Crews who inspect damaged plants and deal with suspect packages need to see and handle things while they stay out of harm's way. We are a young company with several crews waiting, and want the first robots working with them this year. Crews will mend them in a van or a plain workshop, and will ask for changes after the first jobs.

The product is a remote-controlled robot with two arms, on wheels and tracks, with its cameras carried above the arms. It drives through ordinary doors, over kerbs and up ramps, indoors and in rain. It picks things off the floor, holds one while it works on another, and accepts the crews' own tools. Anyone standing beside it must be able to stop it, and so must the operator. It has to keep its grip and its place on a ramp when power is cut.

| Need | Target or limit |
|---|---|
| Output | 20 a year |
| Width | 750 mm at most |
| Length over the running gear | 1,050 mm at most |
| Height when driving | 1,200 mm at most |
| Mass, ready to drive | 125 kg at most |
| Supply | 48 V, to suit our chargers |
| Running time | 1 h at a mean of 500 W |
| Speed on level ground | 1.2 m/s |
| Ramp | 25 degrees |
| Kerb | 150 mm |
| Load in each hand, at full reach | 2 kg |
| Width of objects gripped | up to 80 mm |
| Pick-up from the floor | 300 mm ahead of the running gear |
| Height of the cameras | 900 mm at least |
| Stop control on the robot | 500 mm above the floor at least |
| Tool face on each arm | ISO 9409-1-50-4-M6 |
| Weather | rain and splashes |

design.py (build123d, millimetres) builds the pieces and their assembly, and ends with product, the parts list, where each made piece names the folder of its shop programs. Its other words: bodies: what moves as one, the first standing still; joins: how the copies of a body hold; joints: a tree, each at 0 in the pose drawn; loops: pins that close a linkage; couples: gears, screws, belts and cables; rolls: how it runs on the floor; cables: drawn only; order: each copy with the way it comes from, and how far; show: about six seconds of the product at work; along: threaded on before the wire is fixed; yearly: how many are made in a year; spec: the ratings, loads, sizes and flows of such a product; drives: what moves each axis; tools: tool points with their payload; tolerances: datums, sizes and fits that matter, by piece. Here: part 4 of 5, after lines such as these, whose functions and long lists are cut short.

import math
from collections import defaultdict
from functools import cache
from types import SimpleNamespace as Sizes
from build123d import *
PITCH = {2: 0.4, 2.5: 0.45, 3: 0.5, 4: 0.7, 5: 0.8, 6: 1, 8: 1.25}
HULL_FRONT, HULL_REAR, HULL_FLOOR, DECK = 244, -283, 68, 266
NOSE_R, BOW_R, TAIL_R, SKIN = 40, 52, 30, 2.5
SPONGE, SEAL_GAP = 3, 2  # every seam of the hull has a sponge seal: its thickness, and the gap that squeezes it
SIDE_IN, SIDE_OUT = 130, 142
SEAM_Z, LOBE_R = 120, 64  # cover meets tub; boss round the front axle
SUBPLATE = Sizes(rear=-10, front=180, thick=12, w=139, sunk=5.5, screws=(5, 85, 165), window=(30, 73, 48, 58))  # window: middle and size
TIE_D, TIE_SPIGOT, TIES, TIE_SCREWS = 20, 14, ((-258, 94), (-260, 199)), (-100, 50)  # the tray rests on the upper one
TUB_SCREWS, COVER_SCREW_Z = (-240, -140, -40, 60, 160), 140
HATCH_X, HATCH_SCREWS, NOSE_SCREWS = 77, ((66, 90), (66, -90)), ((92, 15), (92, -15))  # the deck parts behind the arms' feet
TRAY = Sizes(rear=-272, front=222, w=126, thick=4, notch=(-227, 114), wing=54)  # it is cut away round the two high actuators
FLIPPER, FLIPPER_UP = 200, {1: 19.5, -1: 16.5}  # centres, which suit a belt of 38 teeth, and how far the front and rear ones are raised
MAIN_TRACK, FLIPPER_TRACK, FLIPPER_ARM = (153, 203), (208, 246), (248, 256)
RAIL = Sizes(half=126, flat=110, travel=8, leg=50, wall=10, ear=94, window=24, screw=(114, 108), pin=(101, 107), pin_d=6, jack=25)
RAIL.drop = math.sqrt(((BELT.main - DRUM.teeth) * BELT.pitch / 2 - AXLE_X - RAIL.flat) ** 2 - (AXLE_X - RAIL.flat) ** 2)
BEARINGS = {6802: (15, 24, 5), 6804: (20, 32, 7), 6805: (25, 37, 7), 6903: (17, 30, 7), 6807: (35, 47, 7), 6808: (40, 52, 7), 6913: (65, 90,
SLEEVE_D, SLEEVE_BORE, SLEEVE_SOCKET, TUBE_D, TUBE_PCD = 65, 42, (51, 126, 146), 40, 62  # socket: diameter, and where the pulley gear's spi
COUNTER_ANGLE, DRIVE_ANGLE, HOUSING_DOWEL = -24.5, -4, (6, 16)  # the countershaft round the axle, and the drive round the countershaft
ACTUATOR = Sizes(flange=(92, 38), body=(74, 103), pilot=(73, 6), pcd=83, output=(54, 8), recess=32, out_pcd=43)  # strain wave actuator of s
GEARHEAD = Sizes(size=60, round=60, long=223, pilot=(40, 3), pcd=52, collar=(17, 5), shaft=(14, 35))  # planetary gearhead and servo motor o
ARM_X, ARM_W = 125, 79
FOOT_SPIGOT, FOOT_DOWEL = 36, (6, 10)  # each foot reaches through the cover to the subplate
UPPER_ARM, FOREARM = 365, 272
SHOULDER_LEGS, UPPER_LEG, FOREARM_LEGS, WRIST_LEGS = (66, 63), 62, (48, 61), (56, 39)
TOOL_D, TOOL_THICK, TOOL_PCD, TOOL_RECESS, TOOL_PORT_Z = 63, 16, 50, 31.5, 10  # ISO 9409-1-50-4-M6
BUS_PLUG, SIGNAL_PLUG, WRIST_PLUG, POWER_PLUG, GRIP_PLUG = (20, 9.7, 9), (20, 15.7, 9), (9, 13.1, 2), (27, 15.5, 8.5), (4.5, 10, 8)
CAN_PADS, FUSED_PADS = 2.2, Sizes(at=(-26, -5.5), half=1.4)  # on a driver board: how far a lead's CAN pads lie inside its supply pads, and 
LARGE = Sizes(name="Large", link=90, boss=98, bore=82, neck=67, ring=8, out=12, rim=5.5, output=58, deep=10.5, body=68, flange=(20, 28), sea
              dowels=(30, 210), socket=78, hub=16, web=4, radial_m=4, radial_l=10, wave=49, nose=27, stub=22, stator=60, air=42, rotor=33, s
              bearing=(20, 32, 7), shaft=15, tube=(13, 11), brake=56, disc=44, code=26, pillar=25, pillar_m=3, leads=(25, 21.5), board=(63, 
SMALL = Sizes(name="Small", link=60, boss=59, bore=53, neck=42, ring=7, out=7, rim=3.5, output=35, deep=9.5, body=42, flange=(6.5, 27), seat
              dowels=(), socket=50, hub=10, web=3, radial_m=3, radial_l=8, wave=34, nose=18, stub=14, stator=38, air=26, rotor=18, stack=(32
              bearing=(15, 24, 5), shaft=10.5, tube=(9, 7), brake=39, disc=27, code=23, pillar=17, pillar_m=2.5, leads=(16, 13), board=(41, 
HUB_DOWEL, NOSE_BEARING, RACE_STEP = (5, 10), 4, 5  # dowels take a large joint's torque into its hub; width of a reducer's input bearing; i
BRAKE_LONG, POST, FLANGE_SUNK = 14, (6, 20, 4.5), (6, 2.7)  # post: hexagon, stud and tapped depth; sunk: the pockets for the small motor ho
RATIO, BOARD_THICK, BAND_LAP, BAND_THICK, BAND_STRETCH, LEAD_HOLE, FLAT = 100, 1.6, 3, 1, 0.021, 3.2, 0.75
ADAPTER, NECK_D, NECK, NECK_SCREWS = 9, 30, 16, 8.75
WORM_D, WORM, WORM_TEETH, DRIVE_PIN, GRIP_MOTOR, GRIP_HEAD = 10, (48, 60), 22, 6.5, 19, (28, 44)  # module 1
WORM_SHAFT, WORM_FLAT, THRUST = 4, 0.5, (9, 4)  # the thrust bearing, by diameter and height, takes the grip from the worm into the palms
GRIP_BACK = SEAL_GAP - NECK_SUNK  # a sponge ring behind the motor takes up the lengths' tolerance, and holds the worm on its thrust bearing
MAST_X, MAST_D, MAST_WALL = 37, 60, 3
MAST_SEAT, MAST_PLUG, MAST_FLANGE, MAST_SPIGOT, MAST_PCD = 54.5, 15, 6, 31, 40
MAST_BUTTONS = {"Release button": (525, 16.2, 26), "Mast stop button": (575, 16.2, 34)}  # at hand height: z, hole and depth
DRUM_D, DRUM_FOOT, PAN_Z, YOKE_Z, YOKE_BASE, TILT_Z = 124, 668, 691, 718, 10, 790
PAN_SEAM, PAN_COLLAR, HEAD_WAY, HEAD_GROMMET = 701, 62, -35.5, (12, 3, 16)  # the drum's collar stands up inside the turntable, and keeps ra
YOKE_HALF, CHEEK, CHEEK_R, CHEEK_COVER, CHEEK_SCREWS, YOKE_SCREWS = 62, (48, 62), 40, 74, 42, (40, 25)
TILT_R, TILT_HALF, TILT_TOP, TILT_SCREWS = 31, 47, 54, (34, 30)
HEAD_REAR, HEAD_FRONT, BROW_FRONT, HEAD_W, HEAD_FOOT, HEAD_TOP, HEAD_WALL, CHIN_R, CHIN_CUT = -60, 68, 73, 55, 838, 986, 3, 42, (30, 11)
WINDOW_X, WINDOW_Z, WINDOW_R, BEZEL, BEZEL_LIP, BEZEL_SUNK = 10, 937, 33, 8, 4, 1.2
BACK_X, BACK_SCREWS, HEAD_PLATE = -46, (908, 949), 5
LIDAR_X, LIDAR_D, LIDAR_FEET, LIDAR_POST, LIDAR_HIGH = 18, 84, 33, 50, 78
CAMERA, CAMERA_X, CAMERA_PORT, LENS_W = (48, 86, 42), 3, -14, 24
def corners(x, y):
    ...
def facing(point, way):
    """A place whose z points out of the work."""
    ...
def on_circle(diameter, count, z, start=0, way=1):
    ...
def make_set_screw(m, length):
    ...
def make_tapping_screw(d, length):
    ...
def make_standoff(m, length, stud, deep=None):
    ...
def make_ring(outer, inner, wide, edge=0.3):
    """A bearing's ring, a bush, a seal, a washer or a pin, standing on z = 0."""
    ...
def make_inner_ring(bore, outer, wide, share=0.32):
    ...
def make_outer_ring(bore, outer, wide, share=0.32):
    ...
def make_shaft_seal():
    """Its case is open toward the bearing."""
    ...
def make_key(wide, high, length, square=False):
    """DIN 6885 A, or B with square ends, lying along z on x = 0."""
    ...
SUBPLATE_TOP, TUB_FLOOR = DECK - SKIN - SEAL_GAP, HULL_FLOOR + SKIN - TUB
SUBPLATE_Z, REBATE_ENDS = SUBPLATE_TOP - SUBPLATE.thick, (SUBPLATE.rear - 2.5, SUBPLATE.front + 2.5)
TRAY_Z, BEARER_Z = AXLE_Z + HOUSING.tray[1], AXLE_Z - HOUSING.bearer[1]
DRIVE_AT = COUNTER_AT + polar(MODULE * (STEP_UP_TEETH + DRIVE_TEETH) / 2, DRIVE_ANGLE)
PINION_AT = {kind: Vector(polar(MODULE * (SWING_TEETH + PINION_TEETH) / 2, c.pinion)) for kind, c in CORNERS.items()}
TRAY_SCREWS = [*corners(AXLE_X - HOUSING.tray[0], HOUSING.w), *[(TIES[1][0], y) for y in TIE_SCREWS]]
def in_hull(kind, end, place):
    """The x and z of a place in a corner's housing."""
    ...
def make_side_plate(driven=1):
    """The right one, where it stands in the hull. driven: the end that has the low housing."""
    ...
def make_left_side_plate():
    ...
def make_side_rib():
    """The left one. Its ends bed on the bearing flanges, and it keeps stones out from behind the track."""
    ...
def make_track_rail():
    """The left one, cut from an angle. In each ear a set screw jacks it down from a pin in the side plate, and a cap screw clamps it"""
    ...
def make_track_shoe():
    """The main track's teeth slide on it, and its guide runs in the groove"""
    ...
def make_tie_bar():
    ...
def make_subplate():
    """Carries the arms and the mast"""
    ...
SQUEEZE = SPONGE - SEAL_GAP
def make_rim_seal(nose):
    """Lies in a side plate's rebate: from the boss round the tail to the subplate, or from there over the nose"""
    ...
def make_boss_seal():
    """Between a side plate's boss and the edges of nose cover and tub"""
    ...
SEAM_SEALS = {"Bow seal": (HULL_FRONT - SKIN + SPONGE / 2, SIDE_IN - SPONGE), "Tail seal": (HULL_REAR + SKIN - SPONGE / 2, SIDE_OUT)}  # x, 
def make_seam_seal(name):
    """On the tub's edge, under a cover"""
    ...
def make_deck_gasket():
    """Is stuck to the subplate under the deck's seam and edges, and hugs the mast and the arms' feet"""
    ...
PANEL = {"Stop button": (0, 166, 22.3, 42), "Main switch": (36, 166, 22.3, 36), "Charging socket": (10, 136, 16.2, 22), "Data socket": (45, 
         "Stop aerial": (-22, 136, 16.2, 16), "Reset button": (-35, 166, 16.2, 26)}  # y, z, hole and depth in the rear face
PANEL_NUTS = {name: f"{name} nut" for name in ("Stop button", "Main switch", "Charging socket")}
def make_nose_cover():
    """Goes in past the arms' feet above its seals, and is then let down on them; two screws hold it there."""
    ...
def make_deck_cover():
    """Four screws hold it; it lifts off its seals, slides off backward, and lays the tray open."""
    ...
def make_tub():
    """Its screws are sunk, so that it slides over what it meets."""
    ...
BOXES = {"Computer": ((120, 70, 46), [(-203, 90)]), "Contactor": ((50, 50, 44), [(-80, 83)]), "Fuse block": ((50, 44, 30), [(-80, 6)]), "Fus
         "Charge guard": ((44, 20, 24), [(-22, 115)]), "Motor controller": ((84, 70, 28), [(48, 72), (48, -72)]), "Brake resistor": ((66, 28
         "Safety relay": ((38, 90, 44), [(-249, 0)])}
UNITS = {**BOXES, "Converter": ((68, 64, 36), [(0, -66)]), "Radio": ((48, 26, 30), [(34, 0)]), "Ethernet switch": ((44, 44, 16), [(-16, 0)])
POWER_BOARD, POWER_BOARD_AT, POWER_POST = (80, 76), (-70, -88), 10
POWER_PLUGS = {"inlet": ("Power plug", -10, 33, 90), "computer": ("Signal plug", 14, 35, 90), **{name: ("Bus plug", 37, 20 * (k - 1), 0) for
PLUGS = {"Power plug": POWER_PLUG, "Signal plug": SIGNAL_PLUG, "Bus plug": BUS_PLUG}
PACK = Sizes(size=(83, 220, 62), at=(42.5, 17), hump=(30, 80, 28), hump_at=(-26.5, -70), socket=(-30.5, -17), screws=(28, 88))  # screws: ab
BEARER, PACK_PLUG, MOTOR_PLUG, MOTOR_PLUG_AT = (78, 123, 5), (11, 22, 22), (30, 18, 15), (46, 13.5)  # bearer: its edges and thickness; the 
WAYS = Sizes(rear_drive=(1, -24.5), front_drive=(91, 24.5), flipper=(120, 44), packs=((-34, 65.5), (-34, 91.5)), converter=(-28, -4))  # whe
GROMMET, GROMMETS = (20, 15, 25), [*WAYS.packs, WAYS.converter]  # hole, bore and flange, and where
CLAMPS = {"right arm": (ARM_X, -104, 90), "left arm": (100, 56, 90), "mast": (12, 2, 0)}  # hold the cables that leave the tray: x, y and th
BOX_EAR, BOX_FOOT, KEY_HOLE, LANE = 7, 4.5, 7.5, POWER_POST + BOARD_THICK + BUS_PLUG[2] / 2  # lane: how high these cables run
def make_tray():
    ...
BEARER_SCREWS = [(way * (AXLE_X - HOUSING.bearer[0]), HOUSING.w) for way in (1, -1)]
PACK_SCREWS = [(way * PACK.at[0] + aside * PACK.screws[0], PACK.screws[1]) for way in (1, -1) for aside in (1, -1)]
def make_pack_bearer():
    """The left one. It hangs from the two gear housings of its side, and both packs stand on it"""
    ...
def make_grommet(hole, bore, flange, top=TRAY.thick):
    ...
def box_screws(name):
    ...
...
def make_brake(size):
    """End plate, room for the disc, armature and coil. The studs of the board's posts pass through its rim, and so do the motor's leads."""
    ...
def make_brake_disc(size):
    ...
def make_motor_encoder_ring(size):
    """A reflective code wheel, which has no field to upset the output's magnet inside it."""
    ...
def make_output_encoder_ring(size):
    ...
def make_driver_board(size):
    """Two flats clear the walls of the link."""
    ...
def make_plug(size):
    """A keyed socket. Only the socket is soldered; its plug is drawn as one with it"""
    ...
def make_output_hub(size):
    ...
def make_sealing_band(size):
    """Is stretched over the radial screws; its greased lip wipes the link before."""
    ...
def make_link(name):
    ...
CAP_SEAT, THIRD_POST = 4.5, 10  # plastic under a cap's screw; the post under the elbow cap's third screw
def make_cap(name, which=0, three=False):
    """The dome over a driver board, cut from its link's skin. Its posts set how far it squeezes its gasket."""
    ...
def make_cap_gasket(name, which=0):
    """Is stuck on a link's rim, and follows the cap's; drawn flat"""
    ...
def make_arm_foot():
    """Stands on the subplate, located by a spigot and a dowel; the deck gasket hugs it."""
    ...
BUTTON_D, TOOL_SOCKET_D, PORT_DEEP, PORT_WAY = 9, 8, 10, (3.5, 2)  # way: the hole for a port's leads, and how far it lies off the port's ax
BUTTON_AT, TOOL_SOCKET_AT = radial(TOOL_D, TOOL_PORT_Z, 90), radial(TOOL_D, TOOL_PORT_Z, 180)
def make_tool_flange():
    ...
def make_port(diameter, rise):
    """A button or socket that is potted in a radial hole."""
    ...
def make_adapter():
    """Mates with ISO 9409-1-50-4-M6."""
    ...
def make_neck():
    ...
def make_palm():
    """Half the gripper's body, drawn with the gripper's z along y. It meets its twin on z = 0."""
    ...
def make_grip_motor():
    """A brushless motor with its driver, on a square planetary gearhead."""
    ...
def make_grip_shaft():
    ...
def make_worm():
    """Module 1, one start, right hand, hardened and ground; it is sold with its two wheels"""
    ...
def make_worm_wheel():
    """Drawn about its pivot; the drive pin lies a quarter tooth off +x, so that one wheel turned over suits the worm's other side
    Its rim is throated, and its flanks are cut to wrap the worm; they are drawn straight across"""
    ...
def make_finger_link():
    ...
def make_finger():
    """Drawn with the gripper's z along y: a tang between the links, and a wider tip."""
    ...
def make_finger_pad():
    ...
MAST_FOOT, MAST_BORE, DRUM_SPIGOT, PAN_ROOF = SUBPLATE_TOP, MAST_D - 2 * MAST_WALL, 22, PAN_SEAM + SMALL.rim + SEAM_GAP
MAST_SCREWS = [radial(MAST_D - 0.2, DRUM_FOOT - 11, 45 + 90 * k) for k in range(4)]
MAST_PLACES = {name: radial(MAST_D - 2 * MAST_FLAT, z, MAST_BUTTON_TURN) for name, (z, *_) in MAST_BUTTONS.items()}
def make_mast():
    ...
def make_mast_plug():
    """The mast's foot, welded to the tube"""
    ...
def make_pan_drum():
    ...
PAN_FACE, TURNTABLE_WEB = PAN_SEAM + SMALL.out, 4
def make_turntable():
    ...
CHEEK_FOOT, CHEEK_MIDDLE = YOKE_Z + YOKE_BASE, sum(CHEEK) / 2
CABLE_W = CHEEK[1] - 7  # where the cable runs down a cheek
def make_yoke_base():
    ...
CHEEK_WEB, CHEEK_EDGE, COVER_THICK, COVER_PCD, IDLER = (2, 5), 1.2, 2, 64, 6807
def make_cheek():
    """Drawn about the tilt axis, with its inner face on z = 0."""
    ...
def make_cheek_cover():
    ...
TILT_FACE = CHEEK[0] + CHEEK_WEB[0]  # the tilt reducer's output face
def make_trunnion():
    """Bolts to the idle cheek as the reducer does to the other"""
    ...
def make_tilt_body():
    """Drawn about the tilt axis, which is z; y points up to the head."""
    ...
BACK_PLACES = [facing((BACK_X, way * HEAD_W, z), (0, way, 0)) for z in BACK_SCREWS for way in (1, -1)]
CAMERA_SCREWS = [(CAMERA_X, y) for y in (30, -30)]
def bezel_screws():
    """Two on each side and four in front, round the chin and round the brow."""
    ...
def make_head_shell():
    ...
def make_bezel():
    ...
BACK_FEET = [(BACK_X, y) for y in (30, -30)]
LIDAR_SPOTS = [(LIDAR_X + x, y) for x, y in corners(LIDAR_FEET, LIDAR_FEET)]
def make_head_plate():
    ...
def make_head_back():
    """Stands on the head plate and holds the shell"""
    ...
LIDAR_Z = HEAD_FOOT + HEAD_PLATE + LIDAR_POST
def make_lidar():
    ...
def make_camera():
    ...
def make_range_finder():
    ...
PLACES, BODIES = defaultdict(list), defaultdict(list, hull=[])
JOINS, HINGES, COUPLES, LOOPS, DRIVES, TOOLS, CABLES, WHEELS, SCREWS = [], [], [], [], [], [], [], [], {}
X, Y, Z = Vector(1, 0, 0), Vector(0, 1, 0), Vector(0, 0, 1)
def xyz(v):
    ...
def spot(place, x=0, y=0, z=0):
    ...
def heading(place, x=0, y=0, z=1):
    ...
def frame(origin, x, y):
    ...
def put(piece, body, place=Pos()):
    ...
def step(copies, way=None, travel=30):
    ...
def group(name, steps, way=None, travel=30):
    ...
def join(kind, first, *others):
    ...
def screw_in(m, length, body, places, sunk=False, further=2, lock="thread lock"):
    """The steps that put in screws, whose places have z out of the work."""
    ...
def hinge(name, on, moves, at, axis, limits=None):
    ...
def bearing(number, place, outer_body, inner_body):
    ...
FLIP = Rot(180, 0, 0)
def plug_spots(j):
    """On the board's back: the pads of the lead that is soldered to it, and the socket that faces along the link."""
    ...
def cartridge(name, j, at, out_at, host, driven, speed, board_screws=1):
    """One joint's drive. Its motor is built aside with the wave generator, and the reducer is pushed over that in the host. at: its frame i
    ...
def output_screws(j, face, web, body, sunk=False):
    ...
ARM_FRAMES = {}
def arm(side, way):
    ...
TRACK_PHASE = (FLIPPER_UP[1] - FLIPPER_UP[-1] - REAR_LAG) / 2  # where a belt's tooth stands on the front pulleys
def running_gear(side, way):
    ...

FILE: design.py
TRAY_TOP = TRAY_Z + TRAY.thick
PACK_PLACES = [Rot(0, 0, turn) * Pos(*PACK.at, BEARER_Z) for turn in (0, 180)]


def power_plug(name):
    _, x, y, turn = POWER_PLUGS[name]
    return Pos(*POWER_BOARD_AT, TRAY_TOP + POWER_POST + BOARD_THICK) * Location((x, y), turn)


def electrics():
    steps = [step(put("Tray", "hull")), step([put("Large grommet", "hull", Pos(x, y, TRAY_Z)) for x, y in GROMMETS], Z, 10)]
    for name, (_, spots) in BOXES.items():
        steps += [step([put(name, "hull", Pos(x, y, TRAY_TOP)) for x, y in spots], Z, 10), *screw_in(4, 8, "hull", [Pos(x, y, TRAY_TOP + BOX_FOOT) for x, y in box_screws(name)])]
    steps += [step([put("Cable clamp", "hull", Location((x, y, TRAY_TOP), (0, 0, turn))) for x, y, turn in CLAMPS.values()], Z, 10),
              step(put("Converter", "hull", Pos(*UNITS["Converter"][1][0], TRAY_Z) * FLIP), -Z, 10), *screw_in(4, 8, "hull", [Pos(x, y, TRAY_Z - BOX_FOOT) * FLIP for x, y in box_screws("Converter")])]
    steps = [*group("electrics", steps, Z, 200), *screw_in(4, 10, "hull", [Pos(x, y, TRAY_TOP) for x, y in TRAY_SCREWS])]
    board = Pos(*POWER_BOARD_AT, TRAY_TOP)
    bare, plugs = put("Power board", "hull", board * Pos(0, 0, POWER_POST)), [put(piece, "hull", power_plug(name)) for name, (piece, *_) in POWER_PLUGS.items()]
    join("solder", bare, *plugs)
    steps += [step([put("Tray post", "hull", board * Pos(x, y)) for x, y in board_holes()], Z, 10), *group("power board", [step(bare), step(plugs, Z, 10)], Z, 60),
              *screw_in(3, 6, "hull", [board * Pos(x, y, POWER_POST + BOARD_THICK) for x, y in board_holes()])]
    for way in (1, -1):
        steps.append(step(put("Motor plug", "hull", Pos(MOTOR_PLUG_AT[0], way * (wall("Motor controller", 1, -1) - MOTOR_PLUG[1] / 2), TRAY_TOP + MOTOR_PLUG_AT[1])), -Y * way, 10))
    from_below = lambda spots: screw_in(5, 12, "hull", [Rot(0, 0, turn) * facing((x, y, BEARER_Z - BEARER[2]), -Z) for turn in (0, 180) for x, y in spots], sunk=True)
    packs = [step([put("Pack bearer", "hull", Rot(0, 0, turn)) for turn in (0, 180)]), step([put("Battery", "hull", at) for at in PACK_PLACES], Z, 10), *from_below(PACK_SCREWS),
             step([put("Pack plug", "hull", at * Pos(*PACK.socket, PACK.size[2])) for at in PACK_PLACES], Z, 10)]
    return [*steps, *group("packs", packs, -Z, 120), *from_below(BEARER_SCREWS)]


MAST = Pos(MAST_X, 0, 0)
PAN_AT, TILT_AT = MAST * Pos(0, 0, PAN_SEAM), frame((MAST_X, TILT_FACE - SMALL.out, TILT_Z), Z, X)


def deck():
    subplate, mast, plug = put("Subplate", "hull"), put("Mast", "hull", MAST), put("Mast plug", "hull", MAST)
    gasket = put("Deck gasket", "hull")
    join("weld", mast, plug), join("glue", subplate, gasket)  # the weld is TIG, round the outside, and dressed flush
    return [*group("subplate", [step(subplate), *group("mast", [step(mast), step(plug, -Z, 20)], Z, 10), *screw_in(5, 25, "hull", [MAST * p for p in on_circle(MAST_PCD, 6, SUBPLATE_Z, way=-1)])], Z, 30),
            *screw_in(5, 16, "hull", [Pos(x, way * (SIDE_IN + SUBPLATE.w) / 2, SUBPLATE_TOP - SUBPLATE.sunk) for x in SUBPLATE.screws for way in (1, -1)]),
            step(gasket, Z, 420)]


def covers():
    """With these off and the hull on a trestle, the packs come out downward on their bearers, and a whole side comes off with its drives."""
    middle, steps = (SIDE_IN + SIDE_OUT) / 2, [step(put("Deck cover", "hull"))]
    for name, (y, z, *_) in PANEL.items():
        steps += [step(put(name, "hull", facing((HULL_REAR, y, z), -X)), -X, 50), step(put(PANEL_NUTS.get(name, "Panel nut"), "hull", frame((HULL_REAR + SKIN, y, z), Y, Z)), X, 42)]
    tub, seals = put("Tub", "hull"), [put(name, "hull", Pos(x, 0, SEAM_Z)) for name, (x, _) in SEAM_SEALS.items()]
    join("glue", tub, *seals)
    on_deck = lambda spots: screw_in(3, 10, "hull", [Pos(x, y, DECK) for x, y in spots], sunk=True)
    lowered = lambda copy, way: {"put": [copy], "path": [xyz(Z * 2 * SQUEEZE), xyz(way)]}  # it goes in clear of the sponge, and then down
    return [lowered(put("Nose cover", "hull"), X * 210), *on_deck(NOSE_SCREWS), {"group": "deck cover", "steps": steps}, lowered("@deck cover", X * -370), *on_deck(HATCH_SCREWS),
            *screw_in(4, 10, "hull", [facing((HULL_REAR, way * middle, COVER_SCREW_Z), -X) for way in (1, -1)]),
            *group("tub", [step(tub), step(seals, Z, 10)], -Z, 60), *screw_in(4, 12, "hull", [facing((x, way * middle, TUB_FLOOR), -Z) for x in TUB_SCREWS for way in (1, -1)], sunk=True)]


def head():
    j, pan, tilt = SMALL, "yoke", "head"
    hinge("pan", "hull", pan, PAN_AT.position, Z, (-170, 170)), hinge("tilt", pan, tilt, TILT_AT.position, Y, (-45, 45))
    drum = [step(put("Pan drum", "hull", MAST)), *cartridge("pan", j, PAN_AT, PAN_AT, "hull", pan, 60, 3), step(put("Turntable", pan, MAST), Z, 10), *output_screws(j, MAST * Pos(0, 0, PAN_FACE), TURNTABLE_WEB, pan),
            step(put("Yoke base", pan, MAST), Z, 10), *screw_in(5, 20, pan, [MAST * Pos(x, y, CHEEK_FOOT) for x, y in corners(*YOKE_SCREWS)], sunk=True)]
    cheeks = [frame((MAST_X, way * CHEEK[0], TILT_Z), X * -way, Z) for way in (1, -1)]
    faces = [cheek * Pos(0, 0, CHEEK_WEB[0]) for cheek in cheeks]
    body, idler, trunnion = put("Tilt body", tilt, frame((MAST_X, 0, TILT_Z), -X, Z)), bearing(IDLER, facing((MAST_X, -TILT_HALF, TILT_Z), Y), tilt, pan), put("Trunnion", pan, faces[1])
    join("glue", body, idler[0]), join("press", trunnion, idler[1])
    yoke = [step(body), *cartridge("tilt", j, TILT_AT, faces[0] * Pos(0, 0, -j.out), tilt, pan, 40, 3), *group("trunnion", [step(trunnion), step(idler, Y, 10)], -Y, 15)]
    for cheek, face in zip(cheeks, faces):
        cover = cheek * Pos(0, 0, CHEEK[1] - CHEEK[0] - COVER_THICK)
        yoke += [step(put("Cheek", pan, cheek), heading(cheek), 10), *output_screws(j, face, CHEEK_WEB[1] - CHEEK_WEB[0], pan), step(put("Cheek cover", pan, cover), heading(cheek), 10),
                 *screw_in(3, 8, pan, [cover * p for p in on_circle(COVER_PCD, 3, COVER_THICK + 0.4, 90)], sunk=True)]
    top = HEAD_FOOT + HEAD_PLATE
    camera_at = MAST * Pos(CAMERA_X, 0, HEAD_TOP)
    bezel_places = [MAST * p * Pos(0, 0, -BEZEL_SUNK) for p in bezel_screws()]
    shell, bezel, camera = put("Head shell", tilt, MAST), put("Bezel", tilt, MAST), put("Stereo camera", tilt, camera_at)
    lenses = [put("Camera lens", tilt, camera_at * facing((CAMERA[0] / 2 - 5, y, 24), X)) for y in (LENS_W, -LENS_W)]
    join("glue", camera, *lenses)  # the camera is sold with its windows in
    buttons = []
    for name, (z, hole, deep) in MAST_BUTTONS.items():
        out = heading(MAST_PLACES[name])
        nut = put("Panel nut", "hull", MAST * Location(Plane(out * math.sqrt(MAST_BORE ** 2 / 4 - (hole / 2 + 3) ** 2) + Z * z, Z, -out)))
        buttons += [step(put(name, "hull", MAST * MAST_PLACES[name]), out, 40), {"put": [nut], "path": [xyz(-out * (deep - 2)), xyz(Z * (PAN_Z - z))]}]
    return [*buttons, *group("pan drum", drum, Z, 50), *screw_in(4, 8, "hull", [MAST * p for p in MAST_SCREWS], sunk=True),
            *group("yoke", yoke, Z, 20), *screw_in(5, 16, pan, [MAST * facing((x, y, YOKE_Z + 5.2), -Z) for x, y in corners(CHEEK_SCREWS, CHEEK_MIDDLE)], further=60),
            *group("head frame", [step(put("Head plate", tilt, MAST)), step(put("Head back", tilt, MAST), Z, 10), *screw_in(4, 12, tilt, [MAST * facing((x, y, HEAD_FOOT), -Z) for x, y in BACK_FEET], sunk=True)], Z, 10),
            *screw_in(4, 12, tilt, [MAST * Pos(x, y, top) for x, y in corners(*TILT_SCREWS)], sunk=True), step([put("Lidar post", tilt, MAST * Pos(x, y, top)) for x, y in LIDAR_SPOTS], Z, 10),
            step(put("Head grommet", tilt, MAST * Pos(0, HEAD_WAY, HEAD_FOOT)), Z, 10), step([put(name, tilt, MAST * Pos(*UNITS[name][1][0], top)) for name in ("Radio", "Ethernet switch")], Z, 60),
            *screw_in(4, 8, tilt, [MAST * Pos(x, y, top + BOX_FOOT) for x, y in box_screws("Radio") + box_screws("Ethernet switch")], lock="nylon patch"),  # a liquid lock would crack their cases
            step(put("Lidar", tilt, MAST * Pos(LIDAR_X, 0, LIDAR_Z)), Z, 10), *screw_in(4, 12, tilt, [MAST * Pos(x, y, LIDAR_Z + 4) for x, y in LIDAR_SPOTS]),
            *group("head shell", [step(shell), step(camera, Z, 10), *screw_in(4, 10, tilt, [MAST * facing((x, y, HEAD_TOP - HEAD_WALL), -Z) for x, y in CAMERA_SCREWS]), step(lenses, X, 10),
                                  step(put("Range finder", tilt, camera_at * Pos(0, 0, CAMERA[2] + 2)), Z, 10), step(bezel, X, 100),
                                  *[step(put("Bezel screw", tilt, p), heading(p), 9) for p in bezel_places]], Z, 150),
            *screw_in(3, 10, tilt, [MAST * p for p in BACK_PLACES], sunk=True)]


def robot():
    (right, right_last), (left, left_last) = running_gear("right", -1), running_gear("left", 1)
    ties = [put("Tie bar", "hull", frame((x, 0, z), Z, X)) for x, z in TIES]
    tie_screws = lambda way: screw_in(6, 20, "hull", [facing((x, way * SIDE_OUT, z), Y * way) for x, z in TIES], sunk=True)
    return [*group("right side", right), step(ties, Y, 10), *tie_screws(-1), *group("left side", left, Y, 260), *tie_screws(1), *electrics(), *deck(), *right_last, *left_last,
            *arm("right", -1), *arm("left", 1), *head(), *covers()]


ORDER = robot()


# ---- Cables
MAINS, HEAVY, BUS, SIGNAL, LEADS, CORE, WIRE = 8, 5, 4, 3, 2.5, 1.5, 1.2


def cable(d, *runs, finish="black rubber"):
    """Each run is a body and the corners that it carries. Corners are bent as widely as their room allows, up to four diameters."""
    bodies, points = zip(*[(body, Vector(p)) for body, *run in runs for p in run])
    ways = [(b - a).normalized() for a, b in zip(points, points[1:])]
    leads = [0, *[math.tan(math.radians(a.get_angle(b)) / 2) for a, b in zip(ways, ways[1:])], 0]
    room = [(b - a).length / max(leads[k] + leads[k + 1], 0.01) for k, (a, b) in enumerate(zip(points, points[1:]))]
    through = [(bodies[0], points[0], ways[0])]
    for k in range(1, len(points) - 1):
        lead = leads[k] * min(4 * d, room[k - 1], room[k])
        through += [(bodies[k], points[k] - ways[k - 1] * lead, ways[k - 1]), (bodies[k], points[k] + ways[k] * lead, ways[k])]
    through.append((bodies[-1], points[-1], ways[-1]))
    through = [t for k, t in enumerate(through) if k == 0 or (t[1] - through[k - 1][1]).length > 0.05]
    CABLES.append({"d": d, "finish": finish, "through": [[body, xyz(p), xyz(way)] for body, p, way in through]})


def side_plug(j, at, run):
    """Out of the plug that faces along the link, and straight on."""
    (x, y), z = j.plug_at, board_z(j) - BOARD_THICK - j.plug[2] / 2
    return [spot(at, x + j.plug[0] / 2 + ahead, y, z) for ahead in (0, run)]


def through_joint(j, at, aside=0, over=0):
    """From the lead's pads, round into the cable tube. over: how far a core keeps above and beside its neighbour."""
    x, back, rise = plug_spots(j)[0][0], board_z(j) - BOARD_THICK, 1.4 * j.cable
    return [spot(at, *p) for p in ((x, aside - over, back), (x + 1.9 * rise, aside - over, back - rise - over), (0, aside, back - rise - over), (0, aside, board_z(j) + 2 * j.cable))]


def wire_cartridge(host, j, at):
    """The motor's three phases, and the brake's pair, each in a sleeve, go straight to the board."""
    for d, place, start in zip((LEADS, WIRE), lead_spots(j), (-j.stack[1] - j.coil, -j.wall[1] - BRAKE_LONG)):
        cable(d, (host, spot(at, *place, start), spot(at, *place, board_z(j))), finish="red plastic")

def outlet(name, *lane):
    """Out of a plug on the power board, and on at that level. A corner without a y lies straight ahead of the plug."""
    long, _, high = PLUGS[POWER_PLUGS[name][0]]
    start = spot(power_plug(name), long / 2, 0, high / 2)
    return [start, *[(x, start.Y if y is None else y, start.Z) for x, y in lane]]


# Red is plus, black minus, and grey the CAN pair. elbow, wrist: where each lies across that cable tube; pole: across the next plug; early: how much sooner it turns there, to pass the others
CORES = {"red": Sizes(elbow=0, wrist=CORE, pole=3, early=0), "grey": Sizes(elbow=CORE, wrist=0, pole=-2, early=-2), "black": Sizes(elbow=-CORE, wrist=-CORE, pole=1, early=2)}


def core_pad(j, at, colour):
    """Where a loose core is soldered. At the elbow, plus and minus begin behind the wrist's fuse."""
    (x, y), way = plug_spots(j)[0], {"red": 1, "grey": 0, "black": -1}[colour]
    place = (x + CAN_PADS, y) if not way else (FUSED_PADS.at[0] - way * FUSED_PADS.half, FUSED_PADS.at[1]) if j is LARGE else (x, y + way * CORE)
    return spot(at, *place, board_z(j) - BOARD_THICK)


def wire_arm(side, feed):
    """Each board's lead runs through its own joint to the next socket, and a jumper joins the two boards in the upper arm. From the elbow on the two cores and the bus lead lie loose,
    to bend in the wrists. They are threaded with their crimped contacts bare, and these then click into the plugs."""
    hosts, sizes, ats, drivens, outs = zip(*ARM_FRAMES[side])
    inward = lambda n: (hosts[n], *through_joint(sizes[n], ats[n])[::-1])
    cable(BUS, ("hull", *feed, outs[0].position), inward(0))
    cable(BUS, (hosts[0], *side_plug(LARGE, ats[0], 11), spot(outs[1], z=22), outs[1].position), inward(1))
    cable(BUS, (hosts[1], *side_plug(LARGE, ats[1], 20), *[spot(ats[n], 110, 0, -UPPER_LEG) for n in (1, 2)], *side_plug(LARGE, ats[2], 20)[::-1]))
    for colour, core in CORES.items():
        for n in (2, 3, 4, 5):
            across, aside = heading(outs[n], 0, 1, 0), core.elbow if n == 2 else core.wrist
            shift = across * math.copysign(1, across.dot(heading(ats[n], 0, 1, 0))) * aside
            run = ([spot(outs[n], z=FOREARM_LEGS[0]), spot(outs[n], FOREARM - 60 - 3 * core.early, 0, FOREARM_LEGS[0])] if n == 2
                   else [spot(outs[n], z=TOOL_THICK + ADAPTER + GRIP_BACK - GRIP_PLUG[2])] if n == 5 else [spot(outs[n], z=16 - core.early)])
            end = side_plug(SMALL, ats[n + 1] * Pos(0, core.pole), 12 + 3 * core.early if n == 2 else 9 + core.early)[::-1] if n < 5 else []
            cable(CORE, (hosts[n], core_pad(sizes[n], ats[n], colour), *through_joint(sizes[n], ats[n], aside)[1:]), (drivens[n], *[p + shift for p in (outs[n].position, *run)], *end), finish=f"{colour} plastic")
    for port, along, aside, over in ((BUTTON_AT, -0.8, -2.7, 0), (BUTTON_AT, 0.8, -2.7, 2), (TOOL_SOCKET_AT, 0.8, 2.7, 0)):
        at, level = ats[5] * Pos(along, 0), TOOL_PORT_Z + PORT_WAY[1]
        run = [spot(outs[5] * Pos(-along * (port is BUTTON_AT), 0, PORT_WAY[1]) * port, z=-PORT_DEEP), spot(at, 0, aside, level), spot(at, 0, aside, 0)]
        cable(WIRE, (drivens[5], *run), (hosts[5], *through_joint(SMALL, at, aside, over)[::-1]), finish="grey plastic")
    for host, j, at, *_ in ARM_FRAMES[side]:
        wire_cartridge(host, j, at)


def wire_head(feed, data):
    pair, floor, cover = 1.5, YOKE_Z + 2.5, CHEEK[1] - COVER_THICK - 1
    yoke = lambda x: ("yoke", *[spot(MAST, x, y, z) for y, z in ((0, PAN_SEAM), (0, floor), (CABLE_W, floor), (CABLE_W, TILT_Z - 27), (cover, TILT_Z), (cover - 12, TILT_Z))])
    pads, (start, turn) = through_joint(SMALL, PAN_AT)[0], side_plug(SMALL, PAN_AT, 3.2 * LEADS)
    cable(LEADS, ("hull", *feed, (feed[-1][0], feed[-1][1], DECK + 40), (pads.X, pads.Y, DECK + 140), pads))
    loop = turn.Z - 6.4 * LEADS
    cable(LEADS, ("hull", start, turn, (turn.X, turn.Y, loop), spot(MAST, pair, 0, loop), spot(PAN_AT, pair, 0, board_z(SMALL))), yoke(pair), ("head", *through_joint(SMALL, TILT_AT, pair)[::-1]))
    in_head = lambda d, *points: cable(d, ("head", *[spot(MAST, *p) for p in points]), finish="blue plastic")
    ports, radio = [HEAD_FOOT + HEAD_PLATE + UNITS[name][0][2] for name in ("Ethernet switch", "Radio")]
    rise = [spot(MAST, *p) for p in ((-pair, 0, TILT_Z), (-pair, HEAD_WAY, TILT_Z), (0, HEAD_WAY, TILT_Z + TILT_R), (0, HEAD_WAY, ports + 14), (0, -15, ports + 14), (0, -15, ports))]
    cable(SIGNAL, ("hull", *data, (data[-1][0], data[-1][1], DECK + 40), *[spot(MAST, 7, -10, z) for z in (DECK + 140, loop - 35)], spot(MAST, -pair, 0, loop),
                   spot(PAN_AT, -pair, 0, board_z(SMALL))), yoke(-pair), ("head", *rise), finish="blue plastic")
    rear = LIDAR_X - LIDAR_D / 2 - 4
    in_head(SIGNAL, (-12, 5, ports), (-12, 5, LIDAR_Z))
    in_head(LEADS, (rear, 5, ports), (rear, 5, HEAD_TOP - 18), (CAMERA_PORT, 0, HEAD_TOP - 6), (CAMERA_PORT, 0, HEAD_TOP))
    in_head(SIGNAL, (0, 15, ports), (0, 15, radio + 12), (30, 7, radio + 12), (30, 7, radio))
    in_head(SIGNAL, *[(CAMERA_X, 0, HEAD_TOP + CAMERA[2] + z) for z in (-6, 12)])
    wire_cartridge("hull", SMALL, PAN_AT), wire_cartridge("head", SMALL, TILT_AT)


def side_by_side(cores, aside, *points):
    """Cables along one way through the hull. Each core is its diameter, its colour, and how many times aside it lies."""
    points = [Vector(p) for p in points]
    ends = {0: (points[1] - points[0]).normalized(), len(points) - 1: (points[-1] - points[-2]).normalized()}
    shifts = [Vector(aside) - ends.get(k, Vector()) * ends.get(k, Vector()).dot(Vector(aside)) for k in range(len(points))]
    for d, colour, share in cores:
        cable(d, ("hull", *[p + shift * share for p, shift in zip(points, shifts)]), finish=f"{colour} plastic")


def wire_hull():
    low, level, high, under, over, top, crown, roof = [TRAY_TOP + rise for rise in (8, LANE, 23, 28, 32, 37, 41.5, 46)]  # the heights at which cables cross the tray
    lay = lambda d, colour, *points: cable(d, ("hull", *points), finish=f"{colour} plastic")
    pair = lambda d: ((d, "red", 1), (d, "black", -1))
    rear, front, inner = wall("Motor controller", 0, -1), wall("Motor controller", 0, 1), wall("Motor controller", 1, -1)

    # motors and resistors
    def on_actuator(kind, end, x=None, z=None):
        """Where a cable that rises at x, or runs level at z, leaves an actuator's case."""
        (cx, cz), radius = in_hull(kind, end, PINION_AT[kind]), ACTUATOR.body[0] / 2
        return cz + math.sqrt(radius ** 2 - (x - cx) ** 2) if z is None else cx - end * math.sqrt(radius ** 2 - (z - cz) ** 2)

    (x, lane), (motor_x, motor_z), plugged = WAYS.flipper, in_hull("Low", 1, DRIVE_AT), TRAY_TOP + MOTOR_PLUG_AT[1] + MOTOR_PLUG[2] / 2
    for end, face, z in ((-1, rear, low), (1, front, level)):
        lay(HEAVY, "orange", (end * x, end * lane, on_actuator("Low", end, x=end * x)), (end * x, end * lane, low), (face, end * lane, low))
        lay(HEAVY, "orange", (on_actuator("High", end, z=z), -end * lane, z), (face, -end * lane, z))
    (x, y), z = WAYS.rear_drive, motor_z + 2
    lay(2 * HEAVY, "orange", (GEARHEAD.size / 2 - motor_x, y, z), (x, y, z), (x, y, plugged), (MOTOR_PLUG_AT[0] - MOTOR_PLUG[0] / 2, y, plugged))
    x, y = WAYS.front_drive
    lay(2 * HEAVY, "orange", (x, y, motor_z + GEARHEAD.size / 2), (x, y, plugged), (MOTOR_PLUG_AT[0] + MOTOR_PLUG[0] / 2, y, plugged))
    resistor = wall("Brake resistor", 0, -1)
    side_by_side(pair(SIGNAL), (0, 0, 1.6), (front, -96, low), (resistor, -96, low))
    side_by_side(pair(SIGNAL), (0, 0, 1.6), *[(x, y, low - 1) for x, y in ((70, inner), (70, -18), (110, -18), (110, -66), (resistor, -66))])

    # from the packs, through contactor and fuse block, to the controllers and the power board
    back, face, inlet, x = wall("Contactor", 0, -1), wall("Contactor", 0, 1), outlet("inlet")[0], wall("Fuse block", 0, 0)
    for at, way, z in zip(PACK_PLACES[::-1], WAYS.packs, (185, 189)):
        plug = spot(at, *PACK.socket, PACK.size[2] + PACK_PLUG[2])
        side_by_side(pair(HEAVY), (0, 2.6, -2.6), plug, (plug.X, plug.Y, z), (*way, z), (*way, high), (face, way[1], high))
    side_by_side(pair(MAINS), (5, 0), (x, wall("Contactor", 1, -1), level), (x, wall("Fuse block", 1, 1), level))
    side_by_side(pair(HEAVY), (3.6, 0), (inlet.X, wall("Fuse block", 1, -1), inlet.Z), inlet)
    for way, y in ((1, 18), (-1, -10)):
        side_by_side(pair(HEAVY), (-2.6, 2.6 * way), (face, y, high), (-37, y, high), (-37, way * 54, high), (rear, way * 54, high))

    # What comes from the tail rises through the tray's rear notch.
    def from_tail(name, z, aside=0):
        y, start, _, deep = PANEL[name]
        return [Vector(HULL_REAR + deep, y + aside, start), *[Vector(TRAY.notch[0] + 6, y + aside, height) for height in (start, z)]]

    relay, guard = wall("Safety relay", 0, 1), wall("Charge guard", 0, 0)
    run = from_tail("Charging socket", roof)
    lay(BUS, "red", *run, (guard, run[0].Y, roof), (guard, 70, roof), (guard, 92, level), (guard, wall("Charge guard", 1, -1), level))
    lay(BUS, "red", (wall("Charge guard", 0, -1), 121, level), (-85, 121, level), (-85, wall("Contactor", 1, 1), level))

    # control circuit: fuse, main switch, safety relay, converter
    fuse = BOXES["Fuse holder"][1][0][1]
    lay(SIGNAL, "red", (back, fuse, level), (wall("Fuse holder", 0, 1), fuse, level))
    run = from_tail("Main switch", over, 2)
    lay(SIGNAL, "red", *run, (-117, run[0].Y, over), (-117, 55, level), (-117, wall("Fuse holder", 1, -1), level))
    for name, colour, asides in (("Main switch", "red", (-2,)), ("Stop button", "yellow", (2, -2)), ("Reset button", "yellow", (2, -2)), ("Stop aerial", "black", (0,))):
        for run in [from_tail(name, level, aside) for aside in asides]:
            lay(SIGNAL, colour, *run, (relay, run[0].Y, level))
    x, y = WAYS.converter
    to_converter = lambda aside, z: [(x + aside, y, z), (x + aside, y, 192), (x + aside, wall("Converter", 1, 1), 192)]
    lay(SIGNAL, "red", (relay, y, top), *to_converter(-4.5, top))
    lay(SIGNAL, "black", (face, 62, over), (x - 0.7, 62, over), *to_converter(-0.7, over))
    from_computer = lambda x, y: [(x, wall("Computer", 1, -1), crown), (x, y, crown)]
    lay(BUS, "red", *from_computer(-170, y), *to_converter(3.7, crown))

    # stop circuit
    lay(SIGNAL, "yellow", (relay, 42, top), (-80, 42, top), (-80, wall("Contactor", 1, -1), top))
    lay(SIGNAL, "yellow", (-245, wall("Safety relay", 1, 1), high), (-245, wall("Computer", 1, -1), high))
    lay(SIGNAL, "yellow", (relay, -40, top), (-28, -40, top), (-12, -45, high), (rear, -45, high))
    lay(SIGNAL, "yellow", (40, -inner, low - 2), (40, inner, low - 2))
    for (name, (z, hole, deep)), y, (x, rise) in zip(MAST_BUTTONS.items(), (-12, -16), ((MAST_X - 6, -2), (MAST_X - 2, -7))):
        end = spot(MAST * MAST_PLACES[name], z=-deep / 2) - Z * (hole - 0.3) / 2
        lay(SIGNAL, "yellow", (relay, y, top), (-26, y, top), (-8, rise, under), (x, rise, under), (x, rise, z - 38), (end.X, end.Y, z - 18), end)

    # data, and the outlets
    run, bus = from_tail("Data socket", high), outlet("computer")[0]
    lay(SIGNAL, "blue", *run, (run[1].X, wall("Computer", 1, -1), high))
    lay(SIGNAL, "grey", *from_computer(-180, -30), (bus.X, -30, crown), (bus.X, -30, bus.Z), bus)
    lay(SIGNAL, "grey", *from_computer(-150, 46), (-24, 46, crown), (-8, 45, high), (rear, 45, high))
    lay(SIGNAL, "grey", (46, inner, low - 2), (46, -inner, low - 2))
    right, left = ((-10, None), (6, -123), (ARM_X, -123)), ((-11, None), (-11, -8), (CLAMPS["left arm"][0], -8), (CLAMPS["left arm"][0], ARM_W))
    feeds = {side: outlet(f"{side} arm", *lane, (ARM_X, way * ARM_W)) for side, way, lane in (("right", -1, right), ("left", 1, left))}
    y = CLAMPS["mast"][1]
    return feeds, outlet("mast", (-15, None), (-15, y), (MAST_X, y)), [*from_computer(-160, 18), (-24, 18, crown), (-8, 7, under), (MAST_X, 7, under)]


def wire_up():
    feeds, mast, data = wire_hull()
    wire_arm("right", feeds["right"]), wire_arm("left", feeds["left"]), wire_head(mast, data)


wire_up()


def made(folder, material, finish, **more):
    return {"folder": folder, "material": material, "finish": finish, **more}


def bought(what, material, finish, grams=None, **more):
    return {"bought": what, "material": material, "finish": finish, **({"grams": grams} if grams else {}), **more}


def thread(m, start, depth, male=False):
    return {"male": male, "d": m, "pitch": PITCH.get(m), "from": list(start), "to": [start[0], start[1], start[2] + depth]}


def post_threads(m, length, stud, deep=None):
    return [thread(m, (0, 0, 0), -stud, True), thread(m, (0, 0, length), -(deep or 2.5 * m))]


def panel_thread(hole, deep=0):
    """On a panel part, or without a depth in its nut."""
    return [{**thread(hole - 0.3, (0, 0, 0), -deep or 4, deep > 0), "pitch": 1.5 if hole > 20 else 1}]


def held_to(*seats):
    """Each seat is its diameter, its place along z, and its band on the size as drawn."""
    return {"general": "ISO 2768-mK", "features": [{"at": [0, d / 2, z], "size": band, "ra": 0.8} for d, z, band in seats]}


DRIVE_UNIT = "servo motor of frame 60, 48 V, 400 W, 1.27 N m, 6000 rpm at most, with encoder and a brake of 1.3 N m, on a planetary gearhead 60, 25 to 1, 40 N m and 64 peak"
FLIPPER_UNIT = "strain wave servo actuator of size 20, 48 V, 100 to 1, 52 N m and 107 peak, 30 rpm, with absolute encoder and a motor brake that slips at 80 N m at the output"
REDUCERS = {"Large": "strain wave reducer, high-torque cup set 20 in a housing of 82 x 41.5 with crossed roller and input bearings, 100 to 1, 52 N m",
            "Small": "strain wave reducer, high-torque cup set 14 in a housing of 53 x 35.5 with crossed roller and input bearings, 100 to 1, 10 N m"}
WORM_SET = "matched worm set, module 1, 22 to 1 on centres of 16: a hardened and ground worm with two throated wheels of aluminium bronze, run in, 3 N m a wheel"
PACK_UNIT = "lithium-ion battery 48 V 10 Ah, 40 A and 60 A peak, in an aluminium case, with protection board, fuse, thermistor and XT90 plug"


def both(joint, angle, mirror=1):
    return {f"left {joint}": angle, f"right {joint}": mirror * angle}


if __name__ == "__main__":
    assembly = Compound(children=[
        *[at * make_side_plate() for at in PLACES["Right side plate"]],  # Right side plate
        *[at * make_left_side_plate() for at in PLACES["Left side plate"]],  # Left side plate
        *[at * make_side_rib() for at in PLACES["Side rib"]],  # Side rib
        *[at * make_track_rail() for at in PLACES["Track rail"]],  # Track rail
        *[at * make_track_shoe() for at in PLACES["Track shoe"]],  # Track shoe
        *[at * make_ring(RAIL.pin_d, 0, 16) for at in PLACES["Rail pin"]],  # Rail pin
        *[at * make_ring(16, 8.4, 1.6, 0) for at in PLACES["Rail washer"]],  # Rail washer
        *[at * make_set_screw(5, RAIL.jack) for at in PLACES["Jack screw"]],  # Jack screw
        *[at * make_tie_bar() for at in PLACES["Tie bar"]],  # Tie bar
        *[at * make_subplate() for at in PLACES["Subplate"]],  # Subplate
        *[at * make_nose_cover() for at in PLACES["Nose cover"]],  # Nose cover
        *[at * make_deck_cover() for at in PLACES["Deck cover"]],  # Deck cover
        *[at * make_tub() for at in PLACES["Tub"]],  # Tub
        *[at * make_deck_gasket() for at in PLACES["Deck gasket"]],  # Deck gasket
        *[at * make_rim_seal(False) for at in PLACES["Rim seal"]],  # Rim seal
        *[at * make_rim_seal(True) for at in PLACES["Nose seal"]],  # Nose seal
        *[at * make_boss_seal() for at in PLACES["Boss seal"]],  # Boss seal
        *[at * make_seam_seal("Bow seal") for at in PLACES["Bow seal"]],  # Bow seal
        *[at * make_seam_seal("Tail seal") for at in PLACES["Tail seal"]],  # Tail seal
        *[at * make_tray() for at in PLACES["Tray"]],  # Tray
        *[at * make_pack_bearer() for at in PLACES["Pack bearer"]],  # Pack bearer
        *[at * make_bearing_flange() for at in PLACES["Bearing flange"]],  # Bearing flange
        *[at * make_twin_pulley() for at in PLACES["Twin pulley"]],  # Twin pulley
        *[at * make_pulley_gear() for at in PLACES["Pulley gear"]],  # Pulley gear
        *[at * make_swing_gear() for at in PLACES["Swing gear"]],  # Swing gear
        *[at * make_axle_gear() for at in PLACES["Axle gear"]],  # Axle gear
        *[at * make_swing_tube() for at in PLACES["Swing tube"]],  # Swing tube
        *[at * make_countershaft() for at in PLACES["Countershaft"]],  # Countershaft
        *[at * make_flipper_pinion() for at in PLACES["Flipper pinion"]],  # Flipper pinion
        *[at * make_pinion_hub() for at in PLACES["Pinion hub"]],  # Pinion hub
        *[at * make_drive_pinion() for at in PLACES["Drive pinion"]],  # Drive pinion
        *[at * make_axle() for at in PLACES["Axle"]],  # Axle
        *[at * make_gear_housing("Low") for at in PLACES["Low gear housing"]],  # Low gear housing
        *[at * make_gear_housing("High") for at in PLACES["High gear housing"]],  # High gear housing
        *[at * make_ring(HOUSING_DOWEL[0], 0, HOUSING_DOWEL[1]) for at in PLACES["Housing dowel"]],  # Housing dowel
        *[at * make_flipper_arm() for at in PLACES["Flipper arm"]],  # Flipper arm
        *[at * make_tip_axle() for at in PLACES["Tip axle"]],  # Tip axle
        *[at * make_tip_cap() for at in PLACES["Tip cap"]],  # Tip cap
        *[at * make_tip_pulley() for at in PLACES["Tip pulley"]],  # Tip pulley
        *[at * make_rim() for at in PLACES["Rim"]],  # Rim
        *[at * make_rim_ring() for at in PLACES["Rim ring"]],  # Rim ring
        *[at * make_power_board() for at in PLACES["Power board"]],  # Power board
        *[at * make_arm_foot() for at in PLACES["Arm foot"]],  # Arm foot
        *[at * make_link("Shoulder") for at in PLACES["Shoulder"]],  # Shoulder
        *[at * make_link("Upper arm") for at in PLACES["Upper arm"]],  # Upper arm
        *[at * make_link("Forearm") for at in PLACES["Forearm"]],  # Forearm
        *[at * make_link("Wrist") for at in PLACES["Wrist"]],  # Wrist
        *[at * make_cap("Shoulder") for at in PLACES["Shoulder cap"]],  # Shoulder cap
        *[at * make_cap_gasket("Shoulder") for at in PLACES["Shoulder cap gasket"]],  # Shoulder cap gasket
        *[at * make_cap("Upper arm") for at in PLACES["Upper arm cap"]],  # Upper arm cap
        *[at * make_cap_gasket("Upper arm") for at in PLACES["Upper arm cap gasket"]],  # Upper arm cap gasket
        *[at * make_cap("Upper arm", 1, True) for at in PLACES["Elbow cap"]],  # Elbow cap
        *[at * make_cap_gasket("Upper arm", 1) for at in PLACES["Elbow cap gasket"]],  # Elbow cap gasket
        *[at * make_cap("Forearm") for at in PLACES["Forearm cap"]],  # Forearm cap
        *[at * make_cap_gasket("Forearm") for at in PLACES["Forearm cap gasket"]],  # Forearm cap gasket
        *[at * make_cap("Wrist") for at in PLACES["Wrist cap"]],  # Wrist cap
        *[at * make_cap_gasket("Wrist") for at in PLACES["Wrist cap gasket"]],  # Wrist cap gasket
        *[at * make_motor_housing("Large") for at in PLACES["Large motor housing"]],  # Large motor housing
        *[at * make_rotor_shaft("Large") for at in PLACES["Large rotor shaft"]],  # Large rotor shaft
        *[at * make_cable_tube("Large") for at in PLACES["Large cable tube"]],  # Large cable tube
        *[at * make_output_hub("Large") for at in PLACES["Large output hub"]],  # Large output hub
        *[at * make_driver_board("Large") for at in PLACES["Large driver board"]],  # Large driver board
        *[at * make_reducer_housing("Large") for at in PLACES["Large reducer housing"]],  # Large reducer housing
        *[at * make_reducer_output("Large") for at in PLACES["Large reducer output"]],  # Large reducer output
        *[at * make_wave_generator("Large") for at in PLACES["Large wave generator"]],  # Large wave generator
        *[at * make_stator("Large") for at in PLACES["Large motor stator"]],  # Large motor stator
        *[at * make_rotor("Large") for at in PLACES["Large motor rotor"]],  # Large motor rotor
        *[at * make_brake("Large") for at in PLACES["Large brake"]],  # Large brake
        *[at * make_brake_disc("Large") for at in PLACES["Large brake disc"]],  # Large brake disc
        *[at * make_motor_encoder_ring("Large") for at in PLACES["Large motor encoder ring"]],  # Large motor encoder ring
        *[at * make_output_encoder_ring("Large") for at in PLACES["Large output encoder ring"]],  # Large output encoder ring
        *[at * make_sealing_band("Large") for at in PLACES["Large sealing band"]],  # Large sealing band
        *[at * make_standoff(LARGE.pillar_m, *POST) for at in PLACES["Large board post"]],  # Large board post
        *[at * make_motor_housing("Small") for at in PLACES["Small motor housing"]],  # Small motor housing
        *[at * make_rotor_shaft("Small") for at in PLACES["Small rotor shaft"]],  # Small rotor shaft
        *[at * make_cable_tube("Small") for at in PLACES["Small cable tube"]],  # Small cable tube
        *[at * make_output_hub("Small") for at in PLACES["Small output hub"]],  # Small output hub
        *[at * make_driver_board("Small") for at in PLACES["Small driver board"]],  # Small driver board
        *[at * make_reducer_housing("Small") for at in PLACES["Small reducer housing"]],  # Small reducer housing
        *[at * make_reducer_output("Small") for at in PLACES["Small reducer output"]],  # Small reducer output
        *[at * make_wave_generator("Small") for at in PLACES["Small wave generator"]],  # Small wave generator
        *[at * make_stator("Small") for at in PLACES["Small motor stator"]],  # Small motor stator
        *[at * make_rotor("Small") for at in PLACES["Small motor rotor"]],  # Small motor rotor
        *[at * make_brake("Small") for at in PLACES["Small brake"]],  # Small brake
        *[at * make_brake_disc("Small") for at in PLACES["Small brake disc"]],  # Small brake disc
        *[at * make_motor_encoder_ring("Small") for at in PLACES["Small motor encoder ring"]],  # Small motor encoder ring
        *[at * make_output_encoder_ring("Small") for at in PLACES["Small output encoder ring"]],  # Small output encoder ring
        *[at * make_sealing_band("Small") for at in PLACES["Small sealing band"]],  # Small sealing band
        *[at * make_standoff(SMALL.pillar_m, *POST) for at in PLACES["Small board post"]],  # Small board post
        *[at * make_standoff(3, THIRD_POST, 5) for at in PLACES["Cap post"]],  # Cap post
        *[at * make_standoff(3, POWER_POST, TRAY.thick) for at in PLACES["Tray post"]],  # Tray post
        *[at * make_standoff(4, LIDAR_POST, 5) for at in PLACES["Lidar post"]],  # Lidar post
        *[at * make_grommet(*GROMMET) for at in PLACES["Large grommet"]],  # Large grommet
        *[at * make_grommet(*HEAD_GROMMET, HEAD_PLATE) for at in PLACES["Head grommet"]],  # Head grommet
        *[at * make_plug(BUS_PLUG) for at in PLACES["Bus plug"]],  # Bus plug
        *[at * make_plug(WRIST_PLUG) for at in PLACES["Wrist plug"]],  # Wrist plug
        *[at * make_plug(POWER_PLUG) for at in PLACES["Power plug"]],  # Power plug
        *[at * make_plug(SIGNAL_PLUG) for at in PLACES["Signal plug"]],  # Signal plug
        *[at * make_plug(PACK_PLUG) for at in PLACES["Pack plug"]],  # Pack plug
        *[at * make_plug(MOTOR_PLUG) for at in PLACES["Motor plug"]],  # Motor plug
        *[at * make_plug(GRIP_PLUG) for at in PLACES["Gripper plug"]],  # Gripper plug
        *[at * make_tool_flange() for at in PLACES["Tool flange"]],  # Tool flange
        *[at * make_adapter() for at in PLACES["Gripper adapter"]],  # Gripper adapter
        *[at * make_neck() for at in PLACES["Gripper neck"]],  # Gripper neck
        *[at * make_palm() for at in PLACES["Palm"]],  # Palm
        *[at * make_worm() for at in PLACES["Worm"]],  # Worm
        *[at * make_worm_wheel() for at in PLACES["Worm wheel"]],  # Worm wheel
        *[at * make_finger_link() for at in PLACES["Finger link"]],  # Finger link
        *[at * make_finger() for at in PLACES["Finger"]],  # Finger
        *[at * make_finger_pad() for at in PLACES["Finger pad"]],  # Finger pad
        *[at * make_port(BUTTON_D, 0.3) for at in PLACES["Teach button"]],  # Teach button
        *[at * make_port(TOOL_SOCKET_D, 4) for at in PLACES["Tool socket"]],  # Tool socket
        *[at * make_grip_motor() for at in PLACES["Gripper motor"]],  # Gripper motor
        *[at * make_grip_shaft() for at in PLACES["Gripper motor shaft"]],  # Gripper motor shaft
        *[at * make_ring(GRIP_MOTOR, 12, SPONGE, 0) for at in PLACES["Motor cushion"]],  # Motor cushion
        *[at * make_ring(THRUST[0], WORM_SHAFT, THRUST[1] - 1.3, 0.2) for at in PLACES["Thrust bearing shaft washer"]],  # Thrust bearing shaft washer
        *[at * make_ring(THRUST[0], WORM_SHAFT + 0.2, 1.2, 0.2) for at in PLACES["Thrust bearing housing washer"]],  # Thrust bearing housing washer
        *[at * make_cable_clamp() for at in PLACES["Cable clamp"]],  # Cable clamp
        *[at * make_ring(3, 0, 24) for at in PLACES["Pivot pin"]],  # Pivot pin
        *[at * make_ring(3, 0, 12) for at in PLACES["Link pin"]],  # Link pin
        *[at * make_ring(6, 0, 10) for at in PLACES["Flange dowel"]],  # Flange dowel
        *[at * make_ring(FOOT_DOWEL[0], 0, FOOT_DOWEL[1]) for at in PLACES["Foot dowel"]],  # Foot dowel
        *[at * make_ring(HUB_DOWEL[0], 0, HUB_DOWEL[1]) for at in PLACES["Hub dowel"]],  # Hub dowel

        *[at * make_ring(SLEEVE_DOWEL[0], 0, SLEEVE_DOWEL[1]) for at in PLACES["Pulley dowel"]],  # Pulley dowel
        *[at * make_mast() for at in PLACES["Mast"]],  # Mast
        *[at * make_mast_plug() for at in PLACES["Mast plug"]],  # Mast plug
        *[at * make_pan_drum() for at in PLACES["Pan drum"]],  # Pan drum
        *[at * make_turntable() for at in PLACES["Turntable"]],  # Turntable
        *[at * make_yoke_base() for at in PLACES["Yoke base"]],  # Yoke base
        *[at * make_cheek() for at in PLACES["Cheek"]],  # Cheek
        *[at * make_cheek_cover() for at in PLACES["Cheek cover"]],  # Cheek cover
        *[at * make_trunnion() for at in PLACES["Trunnion"]],  # Trunnion
        *[at * make_tilt_body() for at in PLACES["Tilt body"]],  # Tilt body
        *[at * make_head_plate() for at in PLACES["Head plate"]],  # Head plate
        *[at * make_head_back() for at in PLACES["Head back"]],  # Head back
        *[at * make_head_shell() for at in PLACES["Head shell"]],  # Head shell
        *[at * make_bezel() for at in PLACES["Bezel"]],  # Bezel
        *[at * make_tapping_screw(2.2, 6.5) for at in PLACES["Bezel screw"]],  # Bezel screw
        *[at * make_lidar() for at in PLACES["Lidar"]],  # Lidar
        *[at * make_camera() for at in PLACES["Stereo camera"]],  # Stereo camera
        *[at * make_ring(16, 0, 3) for at in PLACES["Camera lens"]],  # Camera lens
        *[at * make_range_finder() for at in PLACES["Range finder"]],  # Range finder
        *[at * make_outer_ring(*BEARINGS[6802]) for at in PLACES["Bearing 6802 outer ring"]],  # Bearing 6802 outer ring
        *[at * make_inner_ring(*BEARINGS[6802]) for at in PLACES["Bearing 6802 inner ring"]],  # Bearing 6802 inner ring
        *[at * make_outer_ring(*BEARINGS[6804]) for at in PLACES["Bearing 6804 outer ring"]],  # Bearing 6804 outer ring
        *[at * make_inner_ring(*BEARINGS[6804]) for at in PLACES["Bearing 6804 inner ring"]],  # Bearing 6804 inner ring
        *[at * make_outer_ring(*BEARINGS[6903]) for at in PLACES["Bearing 6903 outer ring"]],  # Bearing 6903 outer ring
        *[at * make_inner_ring(*BEARINGS[6903]) for at in PLACES["Bearing 6903 inner ring"]],  # Bearing 6903 inner ring
        *[at * make_outer_ring(*BEARINGS[6807]) for at in PLACES["Bearing 6807 outer ring"]],  # Bearing 6807 outer ring
        *[at * make_inner_ring(*BEARINGS[6807]) for at in PLACES["Bearing 6807 inner ring"]],  # Bearing 6807 inner ring
        *[at * make_outer_ring(*BEARINGS[6808]) for at in PLACES["Bearing 6808 outer ring"]],  # Bearing 6808 outer ring
        *[at * make_inner_ring(*BEARINGS[6808]) for at in PLACES["Bearing 6808 inner ring"]],  # Bearing 6808 inner ring
        *[at * make_outer_ring(*BEARINGS[6805]) for at in PLACES["Bearing 6805 outer ring"]],  # Bearing 6805 outer ring
        *[at * make_inner_ring(*BEARINGS[6805]) for at in PLACES["Bearing 6805 inner ring"]],  # Bearing 6805 inner ring
        *[at * make_outer_ring(*BEARINGS[6913]) for at in PLACES["Bearing 6913 outer ring"]],  # Bearing 6913 outer ring
        *[at * make_inner_ring(*BEARINGS[6913]) for at in PLACES["Bearing 6913 inner ring"]],  # Bearing 6913 inner ring
        *[at * make_outer_ring(*BEARINGS["NUP204"], 0.55) for at in PLACES["Bearing NUP204 outer ring"]],  # Bearing NUP204 outer ring
        *[at * make_inner_ring(*BEARINGS["NUP204"], 0.55) for at in PLACES["Bearing NUP204 inner ring"]],  # Bearing NUP204 inner ring
        *[at * make_shaft_seal() for at in PLACES["Shaft seal"]],  # Shaft seal
        *[at * make_ring(*WHEEL_NEEDLES) for at in PLACES["Wheel needle bearing"]],  # Wheel needle bearing
        *[at * make_ring(*AXLE_NEEDLES) for at in PLACES["Axle needle bearing"]],  # Axle needle bearing
        *[at * make_ring(*TUBE_NEEDLES) for at in PLACES["Tube needle bearing"]],  # Tube needle bearing
        *[at * make_ring(GEAR_RELIEF, TUBE_D + 0.3, 2, 0) for at in PLACES["Thrust washer"]],  # Thrust washer
        *[at * make_ring(*GEAR_WASHER, 0) for at in PLACES["Gear washer"]],  # Gear washer
        *[at * make_key(*SWING_KEY, square=True) for at in PLACES["Swing key"]],  # Swing key
        *[at * make_key(*AXLE_KEY, square=True) for at in PLACES["Axle key"]],  # Axle key
        *[at * make_key(*STUB_KEY) for at in PLACES["Stub key"]],  # Stub key
        *[at * make_key(*DRIVE_KEY) for at in PLACES["Drive key"]],  # Drive key
        *[at * make_circlip(*CIRCLIP) for at in PLACES["Circlip"]],  # Circlip
        *[at * make_circlip(*SLEEVE_CLIP) for at in PLACES["Sleeve circlip"]],  # Sleeve circlip
        *[at * make_ring(*AXLE_WASHER) for at in PLACES["Axle washer"]],  # Axle washer
        *[at * make_gear_motor() for at in PLACES["Drive gear motor"]],  # Drive gear motor
        *[at * make_gear_motor_output() for at in PLACES["Drive gear motor output"]],  # Drive gear motor output
        *[at * make_actuator() for at in PLACES["Flipper actuator"]],  # Flipper actuator
        *[at * make_actuator_output() for at in PLACES["Flipper actuator output"]],  # Flipper actuator output
        *[at * make_track(MAIN_PATH, MAIN_TRACK[1] - MAIN_TRACK[0], TRACK_PHASE, 2) for at in PLACES["Main track"]],  # Main track
        *[at * make_track(FLIPPER_PATH, FLIPPER_TRACK[1] - FLIPPER_TRACK[0], TRACK_PHASE - FLIPPER_UP[1], 4) for at in PLACES["Flipper track"]],  # Flipper track
        *[at * make_tyre() for at in PLACES["Tyre"]],  # Tyre
        *[at * make_box("Computer") for at in PLACES["Computer"]],  # Computer
        *[at * make_box("Converter") for at in PLACES["Converter"]],  # Converter
        *[at * make_box("Contactor") for at in PLACES["Contactor"]],  # Contactor
        *[at * make_box("Fuse holder") for at in PLACES["Fuse holder"]],  # Fuse holder
        *[at * make_box("Motor controller") for at in PLACES["Motor controller"]],  # Motor controller
        *[at * make_box("Fuse block") for at in PLACES["Fuse block"]],  # Fuse block
        *[at * make_box("Charge guard") for at in PLACES["Charge guard"]],  # Charge guard
        *[at * make_box("Brake resistor") for at in PLACES["Brake resistor"]],  # Brake resistor
        *[at * make_box("Safety relay") for at in PLACES["Safety relay"]],  # Safety relay
        *[at * make_box("Radio") for at in PLACES["Radio"]],  # Radio
        *[at * make_box("Ethernet switch") for at in PLACES["Ethernet switch"]],  # Ethernet switch
        *[at * make_battery() for at in PLACES["Battery"]],  # Battery
        *[at * make_panel_part(*PANEL["Stop button"][2:], 30, 26) for at in PLACES["Stop button"]],  # Stop button
        *[at * make_panel_nut(PANEL["Stop button"][2]) for at in PLACES["Stop button nut"]],  # Stop button nut
        *[at * make_panel_part(*PANEL["Main switch"][2:], 22, 12) for at in PLACES["Main switch"]],  # Main switch
        *[at * make_panel_nut(PANEL["Main switch"][2]) for at in PLACES["Main switch nut"]],  # Main switch nut
        *[at * make_panel_part(*PANEL["Charging socket"][2:], 18, 10) for at in PLACES["Charging socket"]],  # Charging socket
        *[at * make_panel_nut(PANEL["Charging socket"][2]) for at in PLACES["Charging socket nut"]],  # Charging socket nut
        *[at * make_panel_part(*PANEL["Data socket"][2:], 18, 10) for at in PLACES["Data socket"]],  # Data socket
        *[at * make_panel_part(*PANEL["Stop aerial"][2:], 20, 26) for at in PLACES["Stop aerial"]],  # Stop aerial
